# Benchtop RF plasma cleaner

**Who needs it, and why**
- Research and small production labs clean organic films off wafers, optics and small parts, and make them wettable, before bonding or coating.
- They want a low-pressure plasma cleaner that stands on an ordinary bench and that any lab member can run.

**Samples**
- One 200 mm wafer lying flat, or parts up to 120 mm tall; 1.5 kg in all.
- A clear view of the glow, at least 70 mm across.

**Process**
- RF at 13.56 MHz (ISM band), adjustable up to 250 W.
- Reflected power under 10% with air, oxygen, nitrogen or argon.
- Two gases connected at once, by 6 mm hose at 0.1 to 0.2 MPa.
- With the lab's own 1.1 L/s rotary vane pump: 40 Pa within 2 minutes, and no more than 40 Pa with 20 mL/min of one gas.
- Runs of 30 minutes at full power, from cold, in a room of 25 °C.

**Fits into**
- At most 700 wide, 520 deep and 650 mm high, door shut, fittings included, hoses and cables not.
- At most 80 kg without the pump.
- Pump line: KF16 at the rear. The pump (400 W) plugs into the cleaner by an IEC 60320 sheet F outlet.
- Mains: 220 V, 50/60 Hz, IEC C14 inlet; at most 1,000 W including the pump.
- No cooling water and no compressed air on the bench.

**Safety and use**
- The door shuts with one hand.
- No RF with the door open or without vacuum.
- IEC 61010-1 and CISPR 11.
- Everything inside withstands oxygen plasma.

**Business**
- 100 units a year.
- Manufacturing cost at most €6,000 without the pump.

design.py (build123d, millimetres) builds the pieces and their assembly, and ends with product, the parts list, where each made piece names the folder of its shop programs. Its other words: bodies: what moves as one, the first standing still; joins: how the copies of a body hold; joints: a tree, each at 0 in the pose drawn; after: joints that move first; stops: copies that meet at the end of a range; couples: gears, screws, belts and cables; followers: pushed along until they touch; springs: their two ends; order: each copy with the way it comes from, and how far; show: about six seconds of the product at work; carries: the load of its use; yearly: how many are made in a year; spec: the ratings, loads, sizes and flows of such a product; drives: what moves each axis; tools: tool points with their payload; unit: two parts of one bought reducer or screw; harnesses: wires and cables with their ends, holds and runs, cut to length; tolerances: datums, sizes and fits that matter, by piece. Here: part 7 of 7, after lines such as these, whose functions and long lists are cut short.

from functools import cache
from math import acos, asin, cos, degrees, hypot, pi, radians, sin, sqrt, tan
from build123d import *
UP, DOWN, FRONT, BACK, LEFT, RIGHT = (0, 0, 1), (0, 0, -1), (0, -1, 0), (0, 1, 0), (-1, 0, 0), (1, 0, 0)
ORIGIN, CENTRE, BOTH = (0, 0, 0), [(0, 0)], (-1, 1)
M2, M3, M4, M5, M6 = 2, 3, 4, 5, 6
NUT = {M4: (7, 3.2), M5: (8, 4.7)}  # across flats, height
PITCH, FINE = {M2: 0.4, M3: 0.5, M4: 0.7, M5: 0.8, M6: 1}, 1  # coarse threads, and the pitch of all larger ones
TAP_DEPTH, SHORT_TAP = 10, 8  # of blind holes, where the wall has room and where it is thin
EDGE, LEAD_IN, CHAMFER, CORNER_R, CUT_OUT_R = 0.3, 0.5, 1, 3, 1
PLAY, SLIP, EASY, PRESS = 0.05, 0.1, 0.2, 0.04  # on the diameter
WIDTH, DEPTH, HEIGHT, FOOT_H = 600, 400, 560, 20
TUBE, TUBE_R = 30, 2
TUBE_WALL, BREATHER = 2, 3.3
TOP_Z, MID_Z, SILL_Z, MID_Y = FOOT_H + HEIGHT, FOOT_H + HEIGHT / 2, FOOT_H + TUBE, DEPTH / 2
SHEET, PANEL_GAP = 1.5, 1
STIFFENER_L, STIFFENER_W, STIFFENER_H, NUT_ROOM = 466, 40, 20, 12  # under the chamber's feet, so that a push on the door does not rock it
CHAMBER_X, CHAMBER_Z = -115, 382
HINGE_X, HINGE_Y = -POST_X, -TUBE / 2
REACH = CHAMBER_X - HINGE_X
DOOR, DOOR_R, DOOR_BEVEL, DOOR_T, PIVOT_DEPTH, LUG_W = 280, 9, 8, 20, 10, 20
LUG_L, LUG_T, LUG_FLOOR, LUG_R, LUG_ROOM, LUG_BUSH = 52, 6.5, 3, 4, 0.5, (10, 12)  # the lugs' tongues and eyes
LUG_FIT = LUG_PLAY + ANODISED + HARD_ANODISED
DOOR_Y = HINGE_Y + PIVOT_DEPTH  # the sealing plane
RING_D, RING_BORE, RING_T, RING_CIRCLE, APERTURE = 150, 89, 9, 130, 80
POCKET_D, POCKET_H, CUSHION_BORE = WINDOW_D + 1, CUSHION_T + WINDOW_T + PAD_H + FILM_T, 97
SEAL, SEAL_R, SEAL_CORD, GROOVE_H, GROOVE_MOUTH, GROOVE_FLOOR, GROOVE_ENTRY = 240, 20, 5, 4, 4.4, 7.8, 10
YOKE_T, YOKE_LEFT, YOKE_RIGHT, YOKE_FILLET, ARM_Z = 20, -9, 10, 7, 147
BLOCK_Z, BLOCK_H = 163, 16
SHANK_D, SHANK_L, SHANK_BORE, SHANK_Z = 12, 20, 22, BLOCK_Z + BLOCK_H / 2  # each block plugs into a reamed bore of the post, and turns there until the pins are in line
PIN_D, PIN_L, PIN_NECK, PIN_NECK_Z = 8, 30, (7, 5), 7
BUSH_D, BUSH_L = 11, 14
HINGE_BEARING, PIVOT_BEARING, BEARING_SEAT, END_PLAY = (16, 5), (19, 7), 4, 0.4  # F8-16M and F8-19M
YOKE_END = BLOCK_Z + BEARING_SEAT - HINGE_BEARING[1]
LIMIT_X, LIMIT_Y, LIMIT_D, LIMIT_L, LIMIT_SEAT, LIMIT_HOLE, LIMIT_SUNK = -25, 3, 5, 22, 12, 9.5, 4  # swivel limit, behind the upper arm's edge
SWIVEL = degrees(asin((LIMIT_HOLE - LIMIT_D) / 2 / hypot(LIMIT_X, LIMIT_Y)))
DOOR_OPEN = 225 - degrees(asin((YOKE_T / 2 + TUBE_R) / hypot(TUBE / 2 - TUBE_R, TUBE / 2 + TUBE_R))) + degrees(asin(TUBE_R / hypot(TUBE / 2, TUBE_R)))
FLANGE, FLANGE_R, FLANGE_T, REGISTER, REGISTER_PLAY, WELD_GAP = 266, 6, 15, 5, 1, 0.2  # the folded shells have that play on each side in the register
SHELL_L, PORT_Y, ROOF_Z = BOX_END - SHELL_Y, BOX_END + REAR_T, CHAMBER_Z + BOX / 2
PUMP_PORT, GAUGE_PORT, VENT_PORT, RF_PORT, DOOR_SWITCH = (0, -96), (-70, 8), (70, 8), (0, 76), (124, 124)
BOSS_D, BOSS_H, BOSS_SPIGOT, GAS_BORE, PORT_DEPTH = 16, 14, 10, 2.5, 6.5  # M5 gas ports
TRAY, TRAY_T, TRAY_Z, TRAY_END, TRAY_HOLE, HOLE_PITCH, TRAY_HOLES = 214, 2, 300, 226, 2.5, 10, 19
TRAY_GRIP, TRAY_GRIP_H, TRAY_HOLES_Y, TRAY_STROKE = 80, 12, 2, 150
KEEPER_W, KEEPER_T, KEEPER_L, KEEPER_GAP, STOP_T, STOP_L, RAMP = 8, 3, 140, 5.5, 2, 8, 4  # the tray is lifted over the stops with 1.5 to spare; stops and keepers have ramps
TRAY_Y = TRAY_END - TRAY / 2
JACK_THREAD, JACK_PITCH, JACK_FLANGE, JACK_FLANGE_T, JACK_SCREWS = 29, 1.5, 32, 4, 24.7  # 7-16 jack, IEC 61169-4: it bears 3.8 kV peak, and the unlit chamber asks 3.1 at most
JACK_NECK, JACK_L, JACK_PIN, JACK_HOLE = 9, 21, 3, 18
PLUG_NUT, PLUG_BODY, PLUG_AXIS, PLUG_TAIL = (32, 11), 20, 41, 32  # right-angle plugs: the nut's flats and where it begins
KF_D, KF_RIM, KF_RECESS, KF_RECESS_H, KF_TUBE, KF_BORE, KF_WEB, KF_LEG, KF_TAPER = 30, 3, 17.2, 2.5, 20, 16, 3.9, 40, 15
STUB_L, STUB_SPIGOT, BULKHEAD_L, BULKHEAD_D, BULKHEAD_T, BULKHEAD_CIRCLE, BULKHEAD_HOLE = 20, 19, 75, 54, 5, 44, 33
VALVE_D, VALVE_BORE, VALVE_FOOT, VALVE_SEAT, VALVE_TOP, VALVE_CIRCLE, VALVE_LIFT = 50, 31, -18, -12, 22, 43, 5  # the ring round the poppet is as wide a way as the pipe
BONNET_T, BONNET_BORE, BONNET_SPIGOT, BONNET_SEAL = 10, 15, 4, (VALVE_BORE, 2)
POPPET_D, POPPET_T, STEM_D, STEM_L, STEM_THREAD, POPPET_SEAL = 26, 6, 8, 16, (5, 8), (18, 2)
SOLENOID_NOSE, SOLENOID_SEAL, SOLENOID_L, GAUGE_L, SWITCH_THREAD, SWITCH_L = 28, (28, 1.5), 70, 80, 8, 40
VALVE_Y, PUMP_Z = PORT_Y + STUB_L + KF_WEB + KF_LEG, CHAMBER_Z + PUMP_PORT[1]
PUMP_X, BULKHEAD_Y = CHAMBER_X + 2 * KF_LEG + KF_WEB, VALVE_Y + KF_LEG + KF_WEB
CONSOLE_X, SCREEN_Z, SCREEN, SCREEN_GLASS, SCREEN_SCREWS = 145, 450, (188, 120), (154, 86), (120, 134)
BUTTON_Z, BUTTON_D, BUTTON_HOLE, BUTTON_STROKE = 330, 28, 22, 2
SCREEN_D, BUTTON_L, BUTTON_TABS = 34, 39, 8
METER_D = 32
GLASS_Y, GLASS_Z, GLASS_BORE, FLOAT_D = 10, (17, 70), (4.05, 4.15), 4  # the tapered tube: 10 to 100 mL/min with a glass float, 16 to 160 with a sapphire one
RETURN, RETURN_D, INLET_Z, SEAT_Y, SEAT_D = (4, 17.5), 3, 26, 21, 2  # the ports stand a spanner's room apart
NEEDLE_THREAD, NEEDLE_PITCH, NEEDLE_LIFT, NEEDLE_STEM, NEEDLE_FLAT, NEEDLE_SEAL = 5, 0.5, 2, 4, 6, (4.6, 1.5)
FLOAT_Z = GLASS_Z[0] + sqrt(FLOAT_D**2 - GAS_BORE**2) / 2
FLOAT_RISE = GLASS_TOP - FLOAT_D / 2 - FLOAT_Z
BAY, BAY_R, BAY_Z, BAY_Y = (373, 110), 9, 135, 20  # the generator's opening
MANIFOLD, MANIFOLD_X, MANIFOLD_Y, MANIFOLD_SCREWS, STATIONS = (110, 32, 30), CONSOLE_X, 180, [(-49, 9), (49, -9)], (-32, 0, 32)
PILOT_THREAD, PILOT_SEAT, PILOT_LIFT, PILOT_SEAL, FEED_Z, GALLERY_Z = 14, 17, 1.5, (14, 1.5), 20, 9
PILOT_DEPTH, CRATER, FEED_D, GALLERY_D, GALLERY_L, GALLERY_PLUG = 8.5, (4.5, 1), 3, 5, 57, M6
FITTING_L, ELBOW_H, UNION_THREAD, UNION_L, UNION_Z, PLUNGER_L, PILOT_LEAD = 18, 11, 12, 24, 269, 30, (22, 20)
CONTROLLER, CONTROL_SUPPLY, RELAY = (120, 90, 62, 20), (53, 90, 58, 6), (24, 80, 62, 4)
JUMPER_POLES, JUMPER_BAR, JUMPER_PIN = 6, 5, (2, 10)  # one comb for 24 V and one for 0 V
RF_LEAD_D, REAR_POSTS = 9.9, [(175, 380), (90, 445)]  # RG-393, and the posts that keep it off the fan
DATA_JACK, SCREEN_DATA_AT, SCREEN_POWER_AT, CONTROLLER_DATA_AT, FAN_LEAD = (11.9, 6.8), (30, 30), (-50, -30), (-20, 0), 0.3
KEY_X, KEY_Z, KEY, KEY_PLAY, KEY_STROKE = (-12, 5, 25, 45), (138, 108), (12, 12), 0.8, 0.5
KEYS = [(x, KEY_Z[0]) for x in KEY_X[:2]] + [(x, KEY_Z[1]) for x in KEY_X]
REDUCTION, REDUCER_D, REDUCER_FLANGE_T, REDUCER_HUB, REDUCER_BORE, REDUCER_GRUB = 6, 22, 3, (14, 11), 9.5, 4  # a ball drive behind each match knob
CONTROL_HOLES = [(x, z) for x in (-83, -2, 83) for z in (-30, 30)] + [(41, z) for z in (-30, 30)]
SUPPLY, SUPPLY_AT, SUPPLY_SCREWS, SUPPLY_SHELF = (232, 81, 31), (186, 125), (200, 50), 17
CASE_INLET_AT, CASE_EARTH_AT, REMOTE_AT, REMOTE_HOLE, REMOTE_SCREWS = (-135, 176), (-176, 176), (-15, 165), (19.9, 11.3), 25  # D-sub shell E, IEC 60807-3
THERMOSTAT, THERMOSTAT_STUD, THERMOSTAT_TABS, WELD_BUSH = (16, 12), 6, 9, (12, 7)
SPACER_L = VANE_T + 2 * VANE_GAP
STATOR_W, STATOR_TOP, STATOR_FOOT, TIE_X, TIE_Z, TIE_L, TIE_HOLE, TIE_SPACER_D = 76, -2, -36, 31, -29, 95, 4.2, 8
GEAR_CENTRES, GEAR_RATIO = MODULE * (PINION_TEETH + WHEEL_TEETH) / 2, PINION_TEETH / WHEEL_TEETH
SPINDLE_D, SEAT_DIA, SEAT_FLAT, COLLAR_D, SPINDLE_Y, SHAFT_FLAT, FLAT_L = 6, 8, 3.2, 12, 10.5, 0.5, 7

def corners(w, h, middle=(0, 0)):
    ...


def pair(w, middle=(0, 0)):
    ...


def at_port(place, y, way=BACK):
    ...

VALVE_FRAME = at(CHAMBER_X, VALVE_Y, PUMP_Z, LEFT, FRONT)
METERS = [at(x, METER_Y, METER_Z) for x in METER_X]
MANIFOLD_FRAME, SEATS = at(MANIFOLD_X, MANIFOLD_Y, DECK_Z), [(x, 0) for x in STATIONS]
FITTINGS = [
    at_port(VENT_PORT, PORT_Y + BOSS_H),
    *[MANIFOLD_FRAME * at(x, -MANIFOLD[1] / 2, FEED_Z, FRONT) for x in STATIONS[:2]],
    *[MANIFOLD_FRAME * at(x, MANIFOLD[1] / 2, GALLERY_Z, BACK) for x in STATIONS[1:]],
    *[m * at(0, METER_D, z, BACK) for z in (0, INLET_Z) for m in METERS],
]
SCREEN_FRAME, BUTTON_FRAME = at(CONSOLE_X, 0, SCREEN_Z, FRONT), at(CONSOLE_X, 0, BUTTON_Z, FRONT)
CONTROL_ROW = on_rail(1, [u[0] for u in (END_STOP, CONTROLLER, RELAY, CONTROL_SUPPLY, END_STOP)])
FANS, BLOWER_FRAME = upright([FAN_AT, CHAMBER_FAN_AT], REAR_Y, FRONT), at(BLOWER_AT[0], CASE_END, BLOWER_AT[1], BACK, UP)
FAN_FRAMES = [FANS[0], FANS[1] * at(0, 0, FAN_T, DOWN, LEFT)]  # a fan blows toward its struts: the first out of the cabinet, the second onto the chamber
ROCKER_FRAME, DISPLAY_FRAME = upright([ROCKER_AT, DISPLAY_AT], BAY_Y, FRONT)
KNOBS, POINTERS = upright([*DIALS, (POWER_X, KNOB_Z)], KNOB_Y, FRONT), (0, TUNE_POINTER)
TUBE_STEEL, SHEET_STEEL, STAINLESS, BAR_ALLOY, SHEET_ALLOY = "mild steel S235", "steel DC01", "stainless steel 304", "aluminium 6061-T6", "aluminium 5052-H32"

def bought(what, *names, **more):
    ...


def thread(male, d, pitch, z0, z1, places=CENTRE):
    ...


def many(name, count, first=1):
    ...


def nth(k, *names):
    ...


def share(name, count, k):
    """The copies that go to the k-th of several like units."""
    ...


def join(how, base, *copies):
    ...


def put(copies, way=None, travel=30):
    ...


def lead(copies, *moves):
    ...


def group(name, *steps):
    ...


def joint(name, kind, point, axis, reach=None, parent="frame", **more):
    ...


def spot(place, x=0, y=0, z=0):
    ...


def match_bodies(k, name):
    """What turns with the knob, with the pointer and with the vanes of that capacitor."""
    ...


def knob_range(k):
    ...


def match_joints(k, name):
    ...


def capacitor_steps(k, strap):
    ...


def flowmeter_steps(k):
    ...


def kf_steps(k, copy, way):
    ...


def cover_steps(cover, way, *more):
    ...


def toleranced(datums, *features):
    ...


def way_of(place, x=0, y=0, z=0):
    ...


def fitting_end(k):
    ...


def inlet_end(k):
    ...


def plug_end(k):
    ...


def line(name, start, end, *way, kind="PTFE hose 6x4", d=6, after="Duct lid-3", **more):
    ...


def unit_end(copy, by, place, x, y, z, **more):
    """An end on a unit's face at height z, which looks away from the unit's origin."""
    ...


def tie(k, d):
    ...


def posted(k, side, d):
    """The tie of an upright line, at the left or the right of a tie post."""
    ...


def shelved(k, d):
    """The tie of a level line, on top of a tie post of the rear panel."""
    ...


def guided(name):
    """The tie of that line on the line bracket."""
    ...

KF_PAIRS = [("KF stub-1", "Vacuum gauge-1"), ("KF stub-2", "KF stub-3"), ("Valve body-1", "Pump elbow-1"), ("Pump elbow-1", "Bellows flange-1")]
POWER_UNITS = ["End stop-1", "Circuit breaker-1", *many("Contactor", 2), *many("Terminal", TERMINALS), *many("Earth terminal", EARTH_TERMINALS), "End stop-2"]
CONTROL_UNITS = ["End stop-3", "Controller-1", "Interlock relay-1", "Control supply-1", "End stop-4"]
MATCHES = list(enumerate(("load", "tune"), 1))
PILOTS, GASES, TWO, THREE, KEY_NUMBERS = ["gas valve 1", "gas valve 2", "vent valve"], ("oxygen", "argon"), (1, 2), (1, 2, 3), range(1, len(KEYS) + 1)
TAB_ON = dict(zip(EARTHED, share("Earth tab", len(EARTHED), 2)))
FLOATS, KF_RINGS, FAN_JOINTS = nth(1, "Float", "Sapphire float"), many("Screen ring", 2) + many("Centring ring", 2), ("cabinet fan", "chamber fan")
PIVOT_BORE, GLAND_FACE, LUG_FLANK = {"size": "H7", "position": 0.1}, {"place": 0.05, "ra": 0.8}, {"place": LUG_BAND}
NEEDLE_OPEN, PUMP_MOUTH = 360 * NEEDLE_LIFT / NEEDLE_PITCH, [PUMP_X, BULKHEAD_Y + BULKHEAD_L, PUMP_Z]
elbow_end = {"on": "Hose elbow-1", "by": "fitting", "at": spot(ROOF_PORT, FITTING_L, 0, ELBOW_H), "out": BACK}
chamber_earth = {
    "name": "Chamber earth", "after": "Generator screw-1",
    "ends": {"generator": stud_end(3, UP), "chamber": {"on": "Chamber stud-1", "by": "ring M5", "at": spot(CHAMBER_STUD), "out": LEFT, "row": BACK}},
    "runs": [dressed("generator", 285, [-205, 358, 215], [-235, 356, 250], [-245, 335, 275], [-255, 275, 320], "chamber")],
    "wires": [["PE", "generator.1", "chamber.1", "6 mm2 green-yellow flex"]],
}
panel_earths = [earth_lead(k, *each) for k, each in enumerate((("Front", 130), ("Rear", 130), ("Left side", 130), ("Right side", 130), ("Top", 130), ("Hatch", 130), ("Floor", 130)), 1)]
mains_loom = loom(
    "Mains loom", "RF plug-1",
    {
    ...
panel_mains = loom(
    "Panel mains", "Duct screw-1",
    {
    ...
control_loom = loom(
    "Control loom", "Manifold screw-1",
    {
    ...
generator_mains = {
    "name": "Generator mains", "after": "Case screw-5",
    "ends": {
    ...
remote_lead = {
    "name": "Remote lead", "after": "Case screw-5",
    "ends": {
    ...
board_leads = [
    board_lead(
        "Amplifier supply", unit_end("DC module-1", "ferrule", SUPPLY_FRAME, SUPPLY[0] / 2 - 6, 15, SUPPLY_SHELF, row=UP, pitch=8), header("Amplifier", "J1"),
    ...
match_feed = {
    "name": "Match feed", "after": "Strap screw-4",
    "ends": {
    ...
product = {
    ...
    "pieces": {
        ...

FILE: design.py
        **bought("solenoid pilot with return spring, 24 V 4 W, 1.5 mm", "Pilot plunger", material="stainless steel 430", finish="stainless steel", grams=10),
        **bought("valve seat disc 6 x 2, FKM", "Pilot tip", material="rubber FKM", finish="black rubber"),
        **bought("compression fitting, 6 mm hose to M5, with sealing ring", "Hose fitting", material="stainless steel 316", finish="stainless steel", threads=thread(True, M5, PITCH[M5], 0, -5)),
        **bought("blanking plug M6 with sealing ring", "Gallery plug", material="stainless steel 316", finish="stainless steel", threads=thread(True, GALLERY_PLUG, 1, 0, -5)),
        **bought("banjo compression fitting, 6 mm hose to M5, with sealing rings", "Hose elbow", material="stainless steel 316", finish="stainless steel", threads=thread(True, M5, PITCH[M5], 0, -5)),
        **bought("sintered vent filter M5", "Vent filter", material="sintered stainless steel", finish="stainless steel", threads=thread(True, M5, PITCH[M5], 0, -5)),
        **bought("bulkhead compression union 6 mm, M12 x 1", "Gas inlet", material="stainless steel 316", finish="stainless steel", threads=thread(True, UNION_THREAD, FINE, 0, -12)),
        **bought("7 inch touch panel 24 V 6 W", "Touch panel", material="ABS V0", finish="#595959 plastic", grams=480, threads=thread(False, M3, PITCH[M3], -SHEET, -SHEET - 6, corners(*SCREEN_SCREWS))),
        **bought("7 inch touch panel 24 V 6 W", "Touch screen", material="glass", finish="#246bd6 plastic", grams=70),
        **bought("latching push button 22 mm, with ring LED of 24 V 0.4 W", "Power switch", material=STAINLESS, finish="chrome", grams=28, threads=thread(True, BUTTON_HOLE, 1, 0, -20)),
        **bought("latching push button 22 mm, with ring LED of 24 V 0.4 W", "Power button", material=STAINLESS, finish="stainless steel", grams=5),
        **bought("latching push button 22 mm, with ring LED of 24 V 0.4 W", "Button lamp", material="PC", finish="#3a2fe0 plastic"),
        **bought("plunger switch M8 x 1, 24 V 1 A", "Door switch", material=STAINLESS, finish="stainless steel", grams=12, threads=thread(True, SWITCH_THREAD, FINE, -1, -SWITCH_L)),
        **bought("plunger switch M8 x 1, 24 V 1 A", "Door switch plunger", material=STAINLESS, finish="stainless steel", grams=1),
        **bought("microswitch V3 with spring lever, 24 V 1 A", "Lid switch", material="PBT-GF30 V0", finish="black plastic", grams=6),
        **bought("microswitch V3 with spring lever, 24 V 1 A", "Lid switch plunger", material=STAINLESS, finish="stainless steel"),
        **bought("bimetal thermostat, opens at 60 C, 24 V 1 A, M4 stud", "Chamber thermostat", material="bakelite", finish="black plastic", grams=8, threads=thread(True, M4, PITCH[M4], 0, -THERMOSTAT_STUD)),
        **bought("bimetal thermostat, opens at 85 C, 24 V 1 A, M4 stud", "Heat sink thermostat", material="bakelite", finish="black plastic", grams=8, threads=thread(True, M4, PITCH[M4], 0, -THERMOSTAT_STUD)),
        **bought("panel nut M22 x 1", "Power switch nut", material="brass C360", finish="nickel", threads=thread(False, BUTTON_HOLE, 1, 0, 3)),
        **bought("IEC C14 inlet with filter and fuse T6.3 A, 250 V", "Mains inlet", material="PA6 V0", finish="black plastic", grams=70),
        **bought("IEC C14 inlet with fuse T4 A, 250 V", "Generator inlet", material="PA6 V0", finish="black plastic", grams=18),
        **bought("IEC sheet F outlet 250 V 10 A", "Pump outlet", material="PA6 V0", finish="black plastic", grams=16),
        **bought("fan 120 x 25 with brushless motor, 24 V 5 W", "Cabinet fan", material="PBT-GF30 V0", finish="black plastic", grams=110),
        **bought("fan 120 x 25 with brushless motor, 24 V 5 W", "Cabinet fan rotor", material="PBT-GF30 V0", finish="black plastic", grams=60),
        **bought("fan 80 x 38 with brushless motor, 48 V 9 W", "Generator fan", material="PBT-GF30 V0", finish="black plastic", grams=120),
        **bought("fan 80 x 38 with brushless motor, 48 V 9 W", "Generator fan rotor", material="PBT-GF30 V0", finish="black plastic", grams=50),
        **bought("finger guard 120 x 120", "Fan guard", material="PA6 V0", finish="black plastic"),
        **bought("top hat rail 35 x 7.5, 220 long", "DIN rail", material="galvanised steel DX51D", finish="zinc steel"),
        **bought("slotted wiring duct 25 x 40 with lid, 220 long", "Wiring duct", "Riser duct", "Duct lid", material="PVC", finish="grey plastic"),
        **bought("self-adhesive cable tie mount 12.5 x 12.5", "Tie mount", material="PA6", finish="white plastic"),
        **bought("cable tie standoff 10 x 50, M4", "Tie post", material="PA6", finish="white plastic", threads=thread(False, M4, PITCH[M4], 0, TAP_DEPTH)),
        **bought("rail clip end stop", "End stop", material="PA6 V0", finish="grey plastic", grams=8),
        **bought("circuit breaker, 2 poles, C6, 230 V, rail clip", "Circuit breaker", material="PA6 V0", finish="white plastic", grams=210),
        **bought("contactor, 2 poles, 230 V 20 A, coil 24 V 2 W, rail clip", "Contactor", material="PA6 V0", finish="light grey plastic", grams=130),
        **bought("terminal block 2.5 mm2, rail clip", "Terminal", material="PA6 V0", finish="grey plastic", grams=9),
        **bought("plug-in jumper comb, 6 poles at 6, 24 A", "Jumper comb", material="copper", finish="red plastic", grams=4),
        **bought("earth terminal block 2.5 mm2, rail clip", "Earth terminal", material="PA6 V0", finish="green plastic", grams=18),
        **bought("programmable controller 24 V 5 W, 8 in, 8 out, 2 analogue, 2 RS-485, rail clip", "Controller", material="PC-ABS V0", finish="dark grey plastic", grams=360),
        **bought("relay with socket, 2 changeovers, coil 24 V 0.5 W, rail clip", "Interlock relay", material="PA6 V0", finish="#d9822b plastic", grams=60),
        **bought("power supply 230 V to 24 V 60 W, rail clip", "Control supply", material="PC-ABS V0", finish="dark grey plastic", grams=190),
        **bought("power supply 230 V to 48 V 500 W", "DC module", material=SHEET_ALLOY, finish="aluminium", grams=900, threads=thread(False, M3, PITCH[M3], 0, 6, corners(*SUPPLY_SCREWS))),
        **bought("snap-in rocker switch, 2 poles, 250 V 16 A", "Rocker switch", material="PA6 V0", finish="black plastic", grams=12),
        **bought("snap-in rocker switch, 2 poles, 250 V 16 A", "Rocker", material="PC V0", finish="#1c2fb0 plastic", grams=2),
        **bought("graphic display module 2.8 inch, SPI, 3.3 V 0.3 W", "Display", material="PC", finish="#c9d6e0 plastic", grams=20),
        **bought("graphic display module 2.8 inch, SPI, 3.3 V 0.3 W", "Display screen", material="glass", finish="#246bd6 plastic", grams=6),
        **bought("key switch 12 x 12 with square cap, 12 V 50 mA", "Key switch", material="PA6", finish="black plastic", grams=1),
        **bought("SMA jack, upright, for boards", "SMA jack", material="brass C360", finish="brass"),
        **bought("key switch 12 x 12 with square cap, 12 V 50 mA", "Key", material="ABS", finish="white plastic", grams=1),
        **bought("rotary encoder 12 mm with 20 detents, 5 V", "Encoder", "Encoder shaft", material="zinc", finish="zinc steel", grams=3),
        **bought("D-sub socket, 9 ways", "Remote socket", material=SHEET_STEEL, finish="nickel", grams=8, threads=thread(False, M3, PITCH[M3], 0, 7, pair(REMOTE_SCREWS))),
        **bought("LDMOS RF transistor MRF300AN 50 V, TO-247, loss 80 W", "RF transistor", material="epoxy moulding compound", finish="black plastic", grams=6),  # its tab lies in thermal paste, which is left off
        **bought("7-16 flange jack with solder post, 50 ohms, 2.7 kV rms", "RF jack", material="brass C360", finish="nickel", grams=75, threads=thread(True, JACK_THREAD, JACK_PITCH, JACK_NECK, JACK_L)),
        **bought("7-16 right-angle plug for RG-393", "RF plug", material="brass C360", finish="nickel", grams=160, threads=thread(False, JACK_THREAD, JACK_PITCH, PLUG_NUT[1], JACK_L)),
        **bought("ceramic transmitting capacitor 330 pF 5 kV, M4", "Shunt capacitor", material="ceramic steatite", finish="#b0452c plastic", grams=25, threads=thread(False, M4, PITCH[M4], 0, 8) + thread(False, M4, PITCH[M4], 12, 20)),
        **bought("steatite pillar 12 x 25, M4", "Output pillar", material="ceramic steatite", finish="white plastic", grams=9, threads=thread(False, M4, PITCH[M4], 0, 8) + thread(False, M4, PITCH[M4], 17, 25)),
    },
    "bodies": {
        "frame": ["Base rail-1"],
        "door": ["Yoke-1", *many("Pivot bush", 2), *many("Door pin", 2), *many("Pin screw", 2, 2), *nth(1, "Hinge bearing race", "Hinge washer", "Pivot bearing washer", "Pivot wave washer")],
        "door swivel": [
            *nth(1, "Door", "Door seal", "Face plate", "Window seal", "Window", "Window cushion", "Window pad", "Window screen", "Viewport ring", "Pivot bearing race", "Pivot collar", "Limit dowel"),
            *many("Pivot lug", 2), *many("Lug bush", 2), *many("Lug screw", 4), *many("Face screw", 4), *many("Ring screw", 5), *many("Door magnet", 2),
            *many("Face spacer", 4), *many("Handle spacer", 2), "Door handle-1", *many("Handle screw", 2)],
        "door switch": ["Door switch plunger-1"],
        "tray": ["Tray-1"],
        "isolation valve": nth(1, "Valve poppet", "Poppet seal", "Seal retainer", "Retainer screw", "Valve armature"),
        **{name: nth(k, "Pilot plunger", "Pilot tip") for k, name in enumerate(PILOTS, 1)},
        **{f"needle {k}": nth(k, "Needle", "Needle seal", "Gas knob", "Gas knob screw") for k in TWO},
        **{f"float {k}": [ball] for k, ball in zip(TWO, FLOATS)},
        **{body: copies for match in MATCHES for body, copies in match_bodies(*match).items()},
        "power": ["Encoder shaft-1", "Power knob-1", "Knob screw-3"],
        "power button": ["Power button-1", "Button lamp-1"],
        "rocker": ["Rocker-1"],
        **{f"key {k}": [f"Key-{k}"] for k in KEY_NUMBERS},
        "cabinet fan": ["Cabinet fan rotor-1"],
        "chamber fan": ["Cabinet fan rotor-2"],
        "generator fan": ["Generator fan rotor-1"],
    },
    "joins": [
        # the frame is MIG welded in a jig, and its mitres ground flush
        *[j for k in TWO for j in join("weld", f"Base rail-{k}", "Side rail-1", "Side rail-2")],
        *join("weld", "Hinge post-1", "Base rail-1", "Side rail-1", "Side rail-4", "Cross rail-1", "Front ledge-1", "Ledge-2", "Deck angle-1", *many("Hinge insert", 2)),
        *join("weld", "Post-1", "Base rail-1", "Side rail-2", "Side rail-3", "Cross rail-1", "Front ledge-2", "Ledge-3", "Deck angle-2"),
        *join("weld", "Post-3", "Base rail-2", "Side rail-1", "Side rail-4", "Cross rail-2", "Ledge-1", "Ledge-5", "Deck angle-1"),
        *join("weld", "Post-2", "Base rail-2", "Side rail-2", "Side rail-3", "Cross rail-2", "Ledge-4", "Ledge-6", "Deck angle-2"),
        *join("weld", "Side rail-4", "Top ledge-1", *many("Cross rail", 2)), *join("weld", "Side rail-3", "Top ledge-2", *many("Cross rail", 2)),
        *join("weld", "Stay-1", *many("Cross rail", 2)),
        # spot welds, stitches and stud welds
        *join("weld", "Floor-1", *many("Runner", 2)), *join("weld", "Deck-1", *many("Deck stiffener", 2)),
        *join("weld", "Front panel-1", *many("Collar half", 2), *many("Panel stud", 10)),
        *join("weld", "Top ledge-1", *many("Earth tab", 3)), *join("weld", "Top ledge-2", *many("Earth tab", 2, 4)), *join("weld", "Ledge-5", "Earth tab-6"), *join("weld", "Side rail-1", "Earth tab-7"),
        *[[tab, cover, "weld"] for cover, tab in TAB_ON.items()],
        *join("weld", "Generator front-1", *many("Control board post", len(CONTROL_HOLES)), *many("Reducer post", 4)), *join("weld", "Generator rear-1", "Fan shroud-1"), *join("weld", "Electrode strap-1", "Electrode strap nut-1"),
        # the chamber's seams and ports are TIG welded from the inside; its feet and bush, and the valve's stub, from the outside
        *join("weld", "Lower shell-1", "Upper shell-1", "Chamber flange-1", "Chamber wall-1", *many("Chamber foot", 2), *many("Rack stud", 4), "Thermostat bush-1"),
        *join("weld", "Upper shell-1", "Chamber flange-1", "Chamber wall-1", "Gas port-1", *many("Roof stud", 4)),
        *join("weld", "Chamber wall-1", *many("KF stub", 2), "Gas port-2", "RF port-1", "Chamber stud-1"),
        *join("weld", "Valve body-1", "KF stub-3"), *join("weld", "Pump bellows-1", "Bellows flange-1", "Pump bulkhead-1"),  # the bellows by micro-plasma, edge to edge with the lips
        *[j for k, flanges in enumerate(KF_PAIRS, 1) for half in nth(k, "KF clamp", "KF clamp jaw") for j in join("clamp", half, *flanges)],
        *[[f"KF seal-{k}", ring, "press"] for k, ring in enumerate(KF_RINGS, 1)],  # each ring comes with its O-ring stretched on
        *[j for k in TWO for j in join("press", f"Runner-{k}", f"Runner nut-{k}") + join("glue", f"Match knob-{k}", f"Knob cap-{k}")],
        *join("glue", "Door-1", *many("Door magnet", 2)), *join("glue", "Chamber flange-1", *many("Door magnet", 2, 3)), *join("glue", "Rear hatch-1", "Intake frame-1"),
        *join("glue", "Chamber flange-1", *many("Door gasket", 2)),  # by dabs of silver epoxy
        *[[*nth(k, "Pilot tip", "Pilot plunger"), "glue"] for k in THREE],
        *join("glue", "Valve poppet-1", "Valve armature-1", "Retainer screw-1"),  # vacuum epoxy locks the threads
        *[j for k in TWO for j in join("press", f"Gear cheek-{k}", f"Rotor bush-{2 * k - 1}", f"Rotor stop-{k}") + join("press", f"Wiper cheek-{k}", f"Rotor bush-{2 * k}")],
        *join("press", "Deck-1", *many("Deck nut", 4), *many("Chamber nut", 4)), *join("glue", "Deck-1", *many("Tie mount", 6), *many("Tie mount", 6, 12)), *join("glue", "Generator tray-1", *many("Tie mount", 2, 7), "Tie mount-11"),
        *join("press", "Rear panel-1", *many("Socket nut", 4), *many("Hatch nut", 4)),
        *join("press", "Generator tray-1", *many("Case nut", 8), *many("Lid nut", 6), *many("Filter standoff", 4)),
        *join("press", "Generator rear-1", *many("Rear nut", 6), *many("Generator fan nut", 4)), *join("press", "Electrics plate-1", *many("Electrics nut", 12)),
        *[j for k in TWO for j in join("crimp", f"Base rail-{k}", *many("Foot nut", 4)[k - 1::2], *many("Floor nut", 6)[k - 1::2])],  # upset behind the tube's wall
        *join("press", "Partition-1", *many("Partition nut", 4), *many("Lid switch nut", 2)), *join("glue", "Partition-1", *many("Tie mount", 2, 9)),
        *join("press", "Yoke-1", *many("Pivot bush", 2)), *join("press", "Door-1", "Limit dowel-1"),
        *[[*nth(k, "Lug bush", "Pivot lug"), "press"] for k in TWO],
        *join("clamp", "DIN rail-1", *POWER_UNITS), *join("clamp", "DIN rail-2", *CONTROL_UNITS),  # each by its own spring clip
        *[j for k in TWO for j in join("press", f"Jumper comb-{k}", *share("Terminal", JUMPER_POLES, k))],  # its pins are sprung
        *join("snap", "Generator front-1", "Rocker switch-1"),
        *join("glue", "Touch panel-1", "Touch screen-1"), *join("glue", "Display-1", "Display screen-1"), *join("glue", "Power button-1", "Button lamp-1"),
        *join("solder", "Control board-1", "Display-1", "Encoder-1", *many("Key switch", len(KEYS))),
        *join("solder", "Amplifier board-1", "RF transistor-1", "Tank coil-1", "SMA jack-1"), *join("solder", "Filter board-1", *many("SMA jack", 2, 2)),
        *join("solder", "Match coil-1", "Coil strap-1", "Output strap-1"), *join("solder", "RF jack-2", "Output strap-1"),
        *join("solder", "Load coil-1", "Load strap-1", "Earth strap-1"), *join("solder", "Feedthrough rod-1", "Rod contact-1"),
    ],

    "joints": [
        joint("door", "hinge", [HINGE_X, HINGE_Y, CHAMBER_Z], DOWN, [0, DOOR_OPEN], holds_by=["Hinge wave washer-1", "Hinge washer-1"]),
        joint("door swivel", "hinge", [CHAMBER_X, HINGE_Y, CHAMBER_Z], UP, [-SWIVEL, SWIVEL], "door", after={"door": 90}, holds_by=["Pivot wave washer-1", "Pivot collar-1"]),
        joint("door switch", "slide", spot(at_port(DOOR_SWITCH, DOOR_Y)), FRONT, [0, 2.5], after={"door": 90}),
        joint("tray", "slide", [CHAMBER_X, TRAY_Y, TRAY_Z], FRONT, [0, TRAY_STROKE], after={"door": 110}, lifts_off=True),  # it lies on its rails by its weight, and comes out when lifted over the stops
        joint("isolation valve", "slide", spot(VALVE_FRAME), LEFT, [0, VALVE_LIFT]),
        *[joint(name, "slide", spot(MANIFOLD_FRAME, x, 0, PILOT_SEAT), UP, [0, PILOT_LIFT]) for name, x in zip(PILOTS, STATIONS)],
        *[joint(f"needle {k}", "screw", spot(m), FRONT, [0, NEEDLE_OPEN], pitch=NEEDLE_PITCH, holds_by=nth(k, "Needle seal", "Needle gland")) for k, m in zip(TWO, METERS)],
        *[joint(f"float {k}", "slide", spot(m, 0, GLASS_Y, FLOAT_Z), UP, [0, FLOAT_RISE], holds_by="load") for k, m in zip(TWO, METERS)],
        *[j for match in MATCHES for j in match_joints(*match)],
        joint("power", "hinge", spot(KNOBS[2]), BACK, holds_by=["Encoder-1", "Encoder shaft-1"]),
        joint("power button", "slide", spot(BUTTON_FRAME), BACK, [0, BUTTON_STROKE]),
        joint("rocker", "hinge", spot(ROCKER_FRAME, z=-2), RIGHT, [0, 18], holds_by=["Rocker switch-1", "Rocker-1"]),
        *[joint(f"key {k}", "slide", [x, BAY_Y, z], BACK, [0, KEY_STROKE]) for k, (x, z) in zip(KEY_NUMBERS, KEYS)],
        *[joint(name, "hinge", spot(fan), way_of(fan, z=1)) for name, fan in zip(FAN_JOINTS, FAN_FRAMES)],
        joint("generator fan", "hinge", spot(BLOWER_FRAME), BACK),
    ],
    "stops": [
        {"joint": "door", "at": 0, "between": ["Door-1", "Chamber flange-1"]},
        {"joint": "door", "at": DOOR_OPEN, "between": ["Yoke-1", "Hinge post-1"]},
        *[{"joint": "door swivel", "at": SWIVEL * s, "between": ["Limit dowel-1", "Yoke-1"]} for s in BOTH],
        *[{"joint": "tray", "at": end, "between": ["Tray-1", "Tray rack-1"]} for end in (0, TRAY_STROKE)],
        *[{"joint": f"{name} knob", "at": end, "between": nth(k, "Match wheel", "Rotor stop")} for k, name in MATCHES for end in knob_range(k)],
        {"joint": "isolation valve", "at": 0, "between": ["Valve poppet-1", "Valve body-1"]},
        {"joint": "isolation valve", "at": VALVE_LIFT, "between": ["Valve armature-1", "Valve solenoid-1"]},
        *[{"joint": name, "at": 0, "between": [f"Pilot tip-{k}", "Manifold-1"]} for k, name in enumerate(PILOTS, 1)],
        *[{"joint": name, "at": PILOT_LIFT, "between": nth(k, "Pilot plunger", "Pilot solenoid")} for k, name in enumerate(PILOTS, 1)],
        *[{"joint": f"needle {k}", "at": end, "between": nth(k, "Needle", stop)} for k in TWO for end, stop in ((0, "Flowmeter body"), (NEEDLE_OPEN, "Needle gland"))],
        *[{"joint": f"float {k}", "at": end, "between": [ball, f"Flowmeter body-{k}"]} for k, ball in zip(TWO, FLOATS) for end in (0, FLOAT_RISE)],
    ],
    "couples": [
        *[{"follows": f"{name} dial", "drive": f"{name} knob", "ratio": 1 / REDUCTION, "between": nth(k, "Reducer output", "Reducer input"), "unit": True} for k, name in MATCHES],
        *[{"follows": name, "drive": f"{name} dial", "ratio": -GEAR_RATIO, "between": nth(k, "Match wheel", "Match pinion")} for k, name in MATCHES],
    ],
    "followers": [{"joint": "door switch", "between": ["Door switch plunger-1", "Door-1"], "toward": 1}],
    "springs": [{"copy": "Valve spring-1", "from": ["frame", spot(VALVE_FRAME, z=VALVE_TOP - BONNET_SPIGOT)], "to": ["isolation valve", spot(VALVE_FRAME, z=VALVE_SEAT + POPPET_T)]}],
    "drives": [
        {"joint": "isolation valve", "by": ["Valve solenoid-1", "Valve armature-1"], "rated": 220, "peak": 220, "speed": 100},  # against 129 N of spring and 35 N of air; the spring ends at 172 N
        *[{"joint": name, "by": nth(k, "Pilot solenoid", "Pilot plunger"), "rated": 8, "peak": 8, "speed": 75} for k, name in enumerate(PILOTS, 1)],
        *[{"joint": name, "by": nth(k, "Cabinet fan", "Cabinet fan rotor"), "rated": 0.008, "peak": 0.016, "speed": 18000} for k, name in zip(TWO, FAN_JOINTS)],
        {"joint": "generator fan", "by": ["Generator fan-1", "Generator fan rotor-1"], "rated": 0.008, "peak": 0.016, "speed": 33000},
    ],
    "tools": [{"on": "Tray-1", "at": [CHAMBER_X, TRAY_Y, TRAY_Z], "payload_kg": 2}],
    "carries": [{"on": ["Tray-1"], "newtons": 20}],
    # Supplies, and what they feed:
    #   220 V 3.6 A from the inlet, by the breaker: control supply; main contactor, then generator (1.8 A); pump contactor, then pump outlet (1.8 A) and isolation solenoid, which so shuts when the pump stops
    #   24 V 2.5 A from the control supply, by the power button: its lamp, both cabinet fans, door switch, controller, and from that touch panel and gauge
    #   controller's outputs, 24 V: isolation solenoid's control input, three pilots, pump contactor's coil, RF on; its inputs: gauge (0 to 10 V), door switch
    #   door switch: main contactor's coil, so that the open door takes the mains off the generator
    #   door switch, the gauge's contact and chamber thermostat in series: interlock relay, whose contact lets RF on through to the remote socket
    #   from the remote socket, by lid switch and heat sink thermostat: the optocoupler that lets the amplifier's clock run
    #   48 V 8 A from the DC module: amplifier board; from that, 48 V for the generator fan and 12 V for the control board, whose 3.3 V feeds display and filter board
    #   13.56 MHz, 300 W: amplifier board, filter board, matching network, RF lead (up to 11 A), feedthrough, electrode
    #   earth, from the inlet: the rear panel's stud, then the frame and each panel by their tabs; earth terminals, then pump outlet, isolation solenoid, generator, and from that the chamber
    "harnesses": [
        mains_loom, panel_mains, control_loom, chamber_earth, *panel_earths, generator_mains, remote_lead, *board_leads, match_feed,
        line("Panel data", unit_end("Controller-1", "RJ45", CONTROL_ROW[1], *CONTROLLER_DATA_AT, CONTROLLER[2]), unit_end("Touch panel-1", "RJ45", SCREEN_FRAME, *SCREEN_DATA_AT, -SCREEN_D), 115, kind="Cat6", d=5.5),
        *[line(f"Gas supply {k}", inlet_end(k), fitting_end(7 + k), 120, "t1", 135, "t2", 105, holds={"t1": tie(11 + k, 6), "t2": tie(13 + k, 6)}) for k in TWO],
        *[line(f"Metered gas {k}", fitting_end(5 + k), fitting_end(1 + k), length) for k, length in zip(TWO, (110, 125))],
        line("Chamber gas", fitting_end(4), elbow_end, 290, [135, 295, 262], [80, 342, 318], "tie", 335, [-55, 325, 455], [-105, 230, 515], holds=guided("Chamber gas")),
        line("Vent", fitting_end(5), fitting_end(1), 295, [160, 300, 250], [90, 350, 298], "tie", 125, [-35, 325, 378], holds=guided("Vent")),
        line(
            "RF lead", plug_end(2), plug_end(1), 103, "deck", 144, "post", 121, "shelf", 80, "tie", 96, kind="RG-393 coax", d=RF_LEAD_D, after="RF plug-1",
            holds=guided("RF lead") | {"deck": tie(16, RF_LEAD_D), "post": posted(3, -1, RF_LEAD_D) | {"after": "Rear screw-1"}, "shelf": shelved(4, RF_LEAD_D) | {"after": "Rear screw-1"}},
        ),
    ],
    "order": [
        # frame
        put("Base rail-1"), put(many("Side rail", 2), BACK, 50), put("Base rail-2", BACK, 50), put(many("Post", 3), UP),
        group("hinge post", put("Hinge post-1"), put("Hinge insert-1", UP, 50), put("Hinge insert-2", DOWN, 190)), put("@hinge post", UP),
        put(many("Side rail", 2, 3), UP, 50), put(many("Cross rail", 2), UP, 50), put(many("Front ledge", 2), FRONT), put(many("Ledge", 2), LEFT),
        put(many("Ledge", 2, 3), RIGHT), put(many("Ledge", 2, 5), BACK), put([*many("Top ledge", 2), "Stay-1"], UP, 50), put("Deck angle-1", RIGHT), put("Deck angle-2", LEFT),
        put(many("Earth tab", 5), DOWN), put("Earth tab-6", FRONT), put("Earth tab-7", UP), put(many("Floor nut", 6), UP), put(many("Foot nut", 4), DOWN), put(many("Foot", 4), DOWN),
        group("floor", put("Floor-1"), put(TAB_ON["Floor-1"], UP), *[s for k in TWO for s in (group(f"runner {k}", put(f"Runner-{k}"), put(f"Runner nut-{k}", DOWN)), put(f"@runner {k}", UP))]),
        put("@floor", FRONT, 420), put(many("Floor screw", 6), UP),
        group(
            "deck",
            put("Deck-1"), put([*many("Deck nut", 4), *many("Chamber nut", 4)], DOWN), put(many("Deck stiffener", 2), DOWN),
            put([*many("Tie mount", 4), *many("Tie mount", 4, 12), "Tie post-2"], UP), put("Tie post screw-2", DOWN), put([*many("Tie mount", 2, 5), *many("Tie mount", 2, 16)], BACK),
        ),
        lead("@deck", (0, 0, STIFFENER_H + 5), (600, 0, 0)), put(many("Deck screw", 4), UP),
        # chamber and vacuum line
        group(
            "chamber",
            put("Lower shell-1"), put(many("Rack stud", 2), RIGHT), put(many("Rack stud", 2, 3), LEFT), put(many("Chamber foot", 2), DOWN), put("Thermostat bush-1", RIGHT),
            group("roof", put("Upper shell-1"), put("Gas port-1", UP), put(many("Roof stud", 4), DOWN)), put("@roof", UP),
            group("ported wall", put("Chamber wall-1"), put([*many("KF stub", 2), "Gas port-2", "RF port-1", "Chamber stud-1"], BACK)), put("@ported wall", BACK), put("Chamber flange-1", FRONT),
            put(many("Levelling screw", 4), DOWN), *[put(copies, way) for k, way in zip(TWO, (RIGHT, LEFT)) for copies in (f"Tray rack-{k}", share("Rack washer", 2, k), share("Rack nut", 2, k))],
            put([*many("Door magnet", 2, 3), *many("Door gasket", 2)], FRONT), group("rod", put("Feedthrough rod-1"), put("Rod contact-1", BACK)),
            group("feedthrough", put("Feedthrough insulator-1"), put("Rod seal-1", BACK), put("@rod", BACK, 60), put("Rod washer-1", FRONT), put("Rod nut-1", FRONT)),
            put("Insulator seal-1", BACK), put("@feedthrough", BACK, 60), put("Feedthrough can-1", BACK), put(many("Can screw", 4), BACK, 40), put("RF jack-1", BACK), put(many("Jack screw", 4), BACK),
            group("electrode lead", put("Electrode strap-1"), put("Electrode strap nut-1", UP)), put("@electrode lead", FRONT, 250), put("Rod nut-2", FRONT),
            put(many("Electrode post", 4), DOWN), lead("Electrode-1", (0, 0, -10), (0, -250, 0)), put([*many("Electrode screw", 4), "Electrode strap screw-1"], DOWN),
            put("Hose elbow-1", UP), put("Hose fitting-1", BACK), put("Chamber thermostat-1", RIGHT), put(["Door switch-1", "Door switch plunger-1"], BACK), put("Door switch nut-1", BACK, 40),
            group(
                "isolation valve",
                put("Valve body-1"), put("KF stub-3", FRONT),
                group("poppet", put("Valve poppet-1"), *[put(copy, RIGHT) for copy in nth(1, "Poppet seal", "Seal retainer", "Retainer screw")]), put("@poppet", LEFT, 50),
                put("Valve spring-1", LEFT, 80), put("Bonnet seal-1", LEFT, 50), put("Valve bonnet-1", LEFT, 50), put(many("Bonnet screw", 4), LEFT, 50),
                put("Valve armature-1", LEFT), put("Solenoid seal-1", LEFT, 40), put("Valve solenoid-1", LEFT, 40),
            ),
            group("pump stub", put("Pump bulkhead-1"), put("Pump bellows-1", FRONT), put("Bellows flange-1", FRONT)),
            *kf_steps(1, "Vacuum gauge-1", BACK), *kf_steps(2, "@isolation valve", BACK), *kf_steps(3, "Pump elbow-1", RIGHT), *kf_steps(4, "@pump stub", BACK),
        ),
        lead("@chamber", (0, 0, 19), (5, 0, 0), (0, -460, 0)),
        # electrics and manifold
        group(
            "electrics",
            put("Electrics plate-1"), put(many("Electrics nut", 10), LEFT), put(many("Electrics nut", 2, 11), RIGHT),
            put(many("DIN rail", 2), RIGHT), put(many("Rail screw", 4), RIGHT), *[put(unit, FRONT, 240) for unit in (POWER_UNITS + CONTROL_UNITS)[::-1]],
            put(many("Jumper comb", 2), RIGHT), put([*many("Wiring duct", 2), "Riser duct-1"], RIGHT, 80), put(many("Duct screw", 6), RIGHT, 80),
        ),
        lead("@electrics", (30, 0, 0), (0, 0, 380)), put(many("Plate screw", 2), UP), put(many("Stay screw", 2), RIGHT),
        put("Line bracket-1", BACK, 130), lead(many("Line bracket screw", 2), (-46, 0, 0), (0, 130, 0)),
        group(
            "manifold",
            put("Manifold-1"), put("Gallery plug-1", LEFT), put([*many("Hose fitting", 2, 2), "Vent filter-1"], FRONT), put(many("Hose fitting", 2, 4), BACK),
            put(many("Pilot seal", 3), UP), *[s for k in THREE for s in (group(f"pilot {k}", put(nth(k, "Pilot solenoid", "Pilot plunger")), put(f"Pilot tip-{k}", DOWN)), put(f"@pilot {k}", UP, 60))],
        ),
        # front panel
        group(
            "front",
            put("Front panel-1"), put("Collar half-1", BACK), put("Collar half-2", BACK), put([*many("Panel stud", 10), TAB_ON["Front panel-1"]], BACK),
            put(["Touch panel-1", "Touch screen-1"], BACK), put(many("Touch panel screw", 4), FRONT),
            put(["Power switch-1", "Power button-1", "Button lamp-1"], FRONT, 50), put("Power switch nut-1", BACK, 50),
            *[s for k in TWO for s in (flowmeter_steps(k), put(f"@flowmeter {k}", BACK, 50))], put(many("Bracket washer", 4), BACK, 50), put(many("Bracket nut", 4), BACK, 50),
        ),
        put("@front", FRONT, 100), *[lead(share(name, 3, k), (0, 60, 0), (80 * s, 0, 0)) for name in ("Panel washer", "Panel nut") for k, s in zip(TWO, BOTH)],
        # door
        lead("Tray-1", (0, -TRAY_STROKE, 0), (0, 0, STOP_T + LEAD_IN), (0, -120, 0)),
        group(
            "door and yoke",
            put("Yoke-1"), put("Pivot bush-1", UP), put("Pivot bush-2", DOWN),
            group(
                "glazed door",
                put("Door-1"), *[s for k, way in zip(TWO, (UP, DOWN)) for s in (group(f"bushed lug {k}", put(f"Pivot lug-{k}"), put(f"Lug bush-{k}", way)), put(f"@bushed lug {k}", FRONT))],
                put(many("Lug screw", 4), FRONT), put("Limit dowel-1", UP), put(["Door seal-1", *many("Door magnet", 2)], BACK),
                *[put(copy, FRONT) for copy in nth(1, "Window seal", "Window cushion", "Window", "Window pad", "Window screen", "Viewport ring")], put(many("Ring screw", 5), FRONT),
                put([*many("Face spacer", 4), *many("Handle spacer", 2)], FRONT), put("Face plate-1", FRONT), put(many("Face screw", 4), FRONT),
                put("Door handle-1", FRONT), put(many("Handle screw", 2), FRONT, 70),
            ),
            lead("@glazed door", (0, 0, END_PLAY - LIMIT_SUNK), (0, -50, 0)),
            put(["Pivot bearing race-1", "Pivot bearing washer-1"], FRONT), put("Pivot collar-1", FRONT), put("Pivot wave washer-1", FRONT),
            put("Door pin-1", UP, 40), put("Door pin-2", DOWN, 40), put(many("Pin screw", 2, 2), BACK),
        ),
        # the hinge screws are run in lightly, and tightened once both pins are home
        put(["Upper hinge block-1", "Lower hinge block-1"], FRONT), put(many("Hinge screw", 2), LEFT),
        put(["Hinge bearing race-1", "Hinge bearing washer-1"], UP), put("@door and yoke", FRONT, 60), put("Pivot pin-1", DOWN, 40), put("Pin screw-1", LEFT),
        put("Hinge washer-1", UP), put("Hinge wave washer-1", UP), put("Screw pin-1", UP, 60),
        # the chamber is slid and levelled until the shut door's seal touches all round, and only then screwed down
        put(many("Chamber washer", 4), UP), put(many("Chamber screw", 4), UP),
        # generator
        group(
            "generator",
            put("Generator tray-1"), put(many("Case nut", 4), RIGHT), put(many("Case nut", 4, 5), LEFT), put(many("Lid nut", 6), DOWN), put(many("Filter standoff", 4), DOWN),
            group(
                "partition",
                put("Partition-1"), put(many("Partition nut", 2), LEFT), put(many("Partition nut", 2, 3), FRONT), put(many("Lid switch nut", 2), RIGHT),
                put(["Grommet-1", *many("Tie mount", 2, 9)], LEFT), put(["Lid switch-1", "Lid switch plunger-1"], LEFT), put(many("Lid switch screw", 2), LEFT),
            ),
            lead("@partition", (-3, 0, 0), (0, -340, 0)), put(many("Partition screw", 2), RIGHT),
            lead("DC module-1", (20, 0, 0), (0, 0, 130)), put(many("DC module screw", 4), LEFT), put(many("Tie mount", 2, 7), RIGHT), put(["Tie mount-11", "Tie post-1"], UP, 140), put("Tie post screw-1", DOWN),
            group(
                "amplifier",
                put("Heat sink-1"), put("Heat sink thermostat-1", RIGHT), put("RF transistor-1", UP), put("Transistor washer-1", UP), put("Transistor screw-1", UP), put(many("Amplifier spacer", 4), UP),
                group("amplifier board", put("Amplifier board-1"), put(["Tank coil-1", "SMA jack-1"], UP)), put("@amplifier board", UP), put(many("Amplifier screw", 4), UP),
            ),
            group("filter board", put("Filter board-1"), put(many("SMA jack", 2, 2), UP)), put("@filter board", UP, 140), put(many("Filter board screw", 4), UP, 140),
            put("@amplifier", UP, 140), put(many("Heat sink screw", 4), DOWN),
            put(["Shunt capacitor-1", "Output pillar-1"], UP, 140), put(many("Strap screw", 2, 2), DOWN),
            group("load coil", put("Load coil-1"), put("Load strap-1", DOWN), put("Earth strap-1", DOWN)),
            capacitor_steps(1, "@load coil"), put("@capacitor 1", UP, 140), put([*many("Cheek screw", 4), "Strap screw-1"], DOWN), put("Strap nut-1", UP),
            lead("Shunt strap-1", (0, 8, 0), (4, 0, 0), (0, 0, 110)), put("Link strap-1", BACK), put(many("Strap nut", 2, 2), BACK), put("Strap screw-4", UP),
            group("coil", put("Match coil-1"), put("Coil strap-1", DOWN), put("Output strap-1", DOWN)),
            capacitor_steps(2, "@coil"), lead("@capacitor 2", (0, 12, 0), (0, 0, 140)), put(many("Cheek screw", 4, 5), DOWN), lead("Strap nut-4", (0, -8, 0), (0, 0, 100)),
            lead("Strap screw-5", (0, 0, 12), (8, 0, 0), (0, 0, 110)),
            group(
                "generator rear",
                put("Generator rear-1"), put([*many("Rear nut", 6), *many("Generator fan nut", 4)], FRONT), put("Fan shroud-1", FRONT), put("Grommet-2", BACK),
                put(["Generator fan-1", "Generator fan rotor-1"], BACK), put(many("Generator fan screw", 4), BACK, 50),
                put(["Generator inlet-1", "Remote socket-1", "RF jack-2"], BACK, 40), put([*many("Generator inlet screw", 2), *many("Jack screw", 4, 5)], BACK), put(many("Remote socket screw", 2), FRONT),
                put("Earth stud-2", BACK), put("Earth washer-3", FRONT), put("Earth nut-3", FRONT), put("Earth stud-3", FRONT), put("Earth washer-5", BACK), put("Earth nut-5", BACK),
            ),
            put("@generator rear", BACK, 60), put(many("Partition screw", 2, 3), BACK),
            group(
                "generator front",
                put("Generator front-1"), put([*many("Control board post", len(CONTROL_HOLES)), *many("Reducer post", 4)], BACK),
                *[put(nth(k, "Reducer", "Reducer input", "Reducer output"), BACK) for k in TWO], put(many("Reducer washer", 4), BACK), put(many("Reducer screw", 4), BACK),
                put(["Rocker switch-1", "Rocker-1"], FRONT, 40),
                group(
                    "control board",
                    put("Control board-1"), put(["Display-1", "Display screen-1"], FRONT), put(["Encoder-1", "Encoder shaft-1"], FRONT), *[put(nth(k, "Key switch", "Key"), FRONT) for k in KEY_NUMBERS],
                ),
                put("@control board", BACK, 40), put(many("Control board screw", len(CONTROL_HOLES)), BACK),
            ),
            put(["Load spindle-1", "Tune spindle-1"], FRONT, 170), put("Pinion screw-1", UP, 70), lead("Pinion screw-2", (-20, 0, 0), (0, 0, 70)),
            put("@generator front", FRONT, 50), put(many("Case screw", 4), LEFT), put(many("Case screw", 4, 5), RIGHT),
            put("Spindle screw-1", UP, 70), lead("Spindle screw-2", (-6, 0, 0), (0, 0, 70)), put(many("Knob skirt", 2), FRONT), put(many("Skirt screw", 4), FRONT),
            put([*many("Match knob", 2), "Power knob-1"], FRONT), put(many("Knob screw", 3), DOWN), put(many("Knob cap", 2), FRONT),
            *[lead(copy, (0, -12, 0), (12, 0, 0), (0, 0, 40)) for copy in nth(4, "Earth washer", "Earth nut")], put("Generator lid-1", UP), put(many("Lid screw", 6), UP),
        ),
        put("@generator", BACK, 420), put(many("Generator screw", 2), UP), put(many("Earth washer", 2, 6), BACK), put(many("Earth nut", 2, 6), BACK), put(many("RF plug", 2), BACK),
        # rear panel
        group(
            "rear",
            put("Rear panel-1"), put([TAB_ON["Rear panel-1"], *many("Socket nut", 4), *many("Hatch nut", 4)], FRONT), put(many("Tie post", 2, 3), FRONT), put(many("Tie post screw", 2, 3), BACK),
            put(["Mains inlet-1", "Pump outlet-1", *many("Gas inlet", 2)], BACK, 60), put(many("Socket screw", 4), BACK),
            put(many("Gas inlet nut", 2), FRONT), put("Earth stud-1", BACK), put("Earth washer-1", FRONT), put("Earth nut-1", FRONT),
            *[put(nth(k, "Cabinet fan", "Cabinet fan rotor"), FRONT) for k in TWO], put(many("Cabinet fan screw", 8), BACK), put(many("Fan guard", 2), FRONT), put(many("Cabinet fan screw", 8, 9), FRONT),
        ),
        put("@rear", BACK, 80), put([*many("Rear screw", 6), *many("Bulkhead screw", 4)], BACK),
        # looms, manifold, hoses and covers
        *[lead(copy, (0, -70, 0), (100, 0, 0)) for copy in nth(2, "Earth washer", "Earth nut")], put("Duct lid-1", RIGHT, 250),
        lead("@manifold", (0, 0, 5), (250, 0, 0)), lead(many("Manifold screw", 2), (0, 0, 37), (0, -60, 0), (250, 0, 0)),
        put("Duct lid-2", RIGHT, 250), lead("Duct lid-3", (12, 0, 0), (0, 0, 330)),
        *cover_steps("Side panel-1", LEFT), put(many("Side screw", 6), LEFT), *cover_steps("Side panel-2", RIGHT), put(many("Side screw", 6, 7), RIGHT),
        *cover_steps("Rear hatch-1", BACK, "Intake frame-1"), put(many("Hatch screw", 4), BACK), *cover_steps("Top cover-1", UP), put(many("Top screw", 4), UP),
    ],
    "show": [
        {"move": {"door": 110, "power button": BUTTON_STROKE}, "seconds": 1},
        {"move": {"tray": TRAY_STROKE, "door swivel": 5}, "seconds": 0.7},
        {"move": {"tray": 0, "door swivel": 0}, "seconds": 0.7},
        {"move": {"door": 0}, "seconds": 1},
        {"move": {"isolation valve": VALVE_LIFT, "gas valve 1": PILOT_LIFT, "gas valve 2": PILOT_LIFT}, "seconds": 0.3},
        {"move": {"needle 1": 880, "float 1": 35, "needle 2": 840, "float 2": 20, "cabinet fan": 720, "chamber fan": 720, "generator fan": 720}, "seconds": 0.8},
        {"move": {"power": 240, "key 5": KEY_STROKE}, "seconds": 0.5},
        {"light": True, "move": {"tune knob": 720, "load knob": -360, "key 5": 0, "cabinet fan": 1440, "chamber fan": 1440, "generator fan": 1440}, "seconds": 1},
        {"light": False, "move": {"isolation valve": 0, "gas valve 1": 0, "gas valve 2": 0, "float 1": 0, "float 2": 0}, "seconds": 0.3},
        {"move": {"vent valve": PILOT_LIFT}, "seconds": 0.2},
    ],
    "tolerances": {
        "Door": toleranced(
            [(APERTURE, 0, 0), (DOOR / 2, 0, 1), (APERTURE, -DOOR / 2, 1)],
            ((-SEAL / 2, 0, GROOVE_H), GLAND_FACE), ((APERTURE / 2 + 1, 0, DOOR_T - POCKET_H), GLAND_FACE),
            *[((x, y, DOOR_T - LUG_T / 2), LUG_FLANK) for x, y in corners(LUG_W + LUG_FIT, DOOR - LUG_L)],
        ),
        "Chamber flange": toleranced([(FLANGE / 2 - 1, 0, -FLANGE_T)], ((SEAL / 2, 0, 0), {"place": 0.2, "ra": 0.8})),
        **{
            name: toleranced([(TUBE / 2 - 1, -HINGE_Y, 1), (0, TUBE / 2 - 1, 0)], ((0, 0, BEARING_SEAT + 1), PIVOT_BORE), ((0, 1 - HINGE_Y, BLOCK_H / 2 + (SHANK_D - PLAY) / 2), {"size": "h8", "position": 0.1}))
            for name in ("Upper hinge block", "Lower hinge block")
        },
        "Hinge insert": toleranced([(SHANK_D / 2 + 1, TUBE_WALL, 0)], ((0, SHANK_L, 0), {"size": "H7"})),
        "Yoke": toleranced([(0, 0, YOKE_T / 2), (0, YOKE_END - BUSH_L / 2, 0)], *[((x, (ARM_Z + 3) * s, 0), PIVOT_BORE) for x in (0, REACH) for s in BOTH]),
        "Pivot lug": toleranced(
            [(0, -LUG_L + 1, DOOR_T - PIVOT_DEPTH - LUG_T)],
            ((0, -1, 0), PIVOT_BORE), *[((LUG_W / 2 * s, -LUG_L / 2, DOOR_T - PIVOT_DEPTH - LUG_T / 2), LUG_FLANK) for s in BOTH],
        ),
        **dict.fromkeys(("Pivot pin", "Screw pin", "Door pin"), toleranced([((PIN_D - PLAY) / 2, 0, -PIN_L / 2)], (((PIN_D - PLAY) / 2, 0, -PIN_L / 2), {"size": "h8", "ra": 0.8}))),
        "Valve body": toleranced(
            [(0, VALVE_D / 2 - 1, VALVE_TOP), (0, VALVE_BORE / 2, 0)],
            ((0, VALVE_BORE / 2, 0), {"size": "H8"}), ((0, POPPET_D / 2 - 2, VALVE_SEAT), {"place": 0.1, "ra": 0.8}),
        ),
        **{name: toleranced([(r, 0, 0)], ((r, 0, length), {"place": 0.02})) for name, r, length in (("Rotor spacer", COLLAR_D / 2 - 1, SPACER_L), ("Stator spacer", TIE_SPACER_D / 2 - 1, SPACER_L), ("Stack nut", M4 / 2 + 1, NUT[M4][1]))},
    },
    "spec": {
        "size": [WIDTH, None, TOP_Z],
        "grams": 60000,  # an estimate, without the pump
        "volts": 220, "watts": 800, "ambient": 40, "range_c": [-10, 40], "celsius": [-10, 40], "mbar": 0.05, "meets": ["O2 plasma"],
        "vacuum": nth(1, "Lower shell", "Upper shell", "Chamber wall", "Chamber flange", "Door", "Window", "Valve body", "Valve bonnet", "Bellows flange", "Pump bellows", "Pump bulkhead"),
        "mates": [
            ["Pump bulkhead-1", "KF16 flange", PUMP_MOUTH, BACK],
            ["KF stub-1", "KF16 flange", spot(at_port(GAUGE_PORT, PORT_Y + STUB_L)), BACK],
            ["KF stub-2", "KF16 flange", spot(at_port(PUMP_PORT, PORT_Y + STUB_L)), BACK],
            ["Valve body-1", "KF16 flange", spot(VALVE_FRAME, z=-KF_LEG), RIGHT],
            ["RF jack-1", "7-16 jack"], ["RF jack-2", "7-16 jack"],
        ],
        "wetted": nth(1, "Tray", "Tray rack", "Electrode", "Electrode strap", "Electrode post", "Feedthrough insulator", "Feedthrough rod", "Valve poppet"),
        "loads": [{"on": "Door-1", "newtons": 5800, "way": BACK}, {"on": "Window-1", "newtons": 660, "way": BACK}],  # the atmosphere, on what their seals enclose
        "flows": [
            {"of": "air", "bar": 1, "in": spot(at_port(PUMP_PORT, PORT_Y)), "out": [PUMP_X, DEPTH + 10, PUMP_Z], "open": {"isolation valve": VALVE_LIFT}, "shut": {"isolation valve": 0}},
            *[
                {"of": gas, "bar": 2, "in": spot(m, 0, METER_D - PORT_DEPTH - 2, INLET_Z), "out": spot(m, 0, METER_D - PORT_DEPTH + 1), "open": {f"needle {k}": NEEDLE_OPEN, f"float {k}": FLOAT_RISE / 2}, "shut": {f"needle {k}": 0}}
                for k, gas, m in zip(TWO, GASES, METERS)
            ],
            *[
                {"of": gas, "bar": bar, "in": spot(MANIFOLD_FRAME, x, PORT_DEPTH + 1 - MANIFOLD[1] / 2, FEED_Z), "out": spot(FITTINGS[outlet], z=-PORT_DEPTH - 1), "open": {valve: PILOT_LIFT}, "shut": {valve: 0}}
                for valve, gas, bar, x, outlet in zip(PILOTS, (*GASES, "air"), (2, 2, 1), STATIONS, (3, 3, 4))
            ],
        ],
    },
}
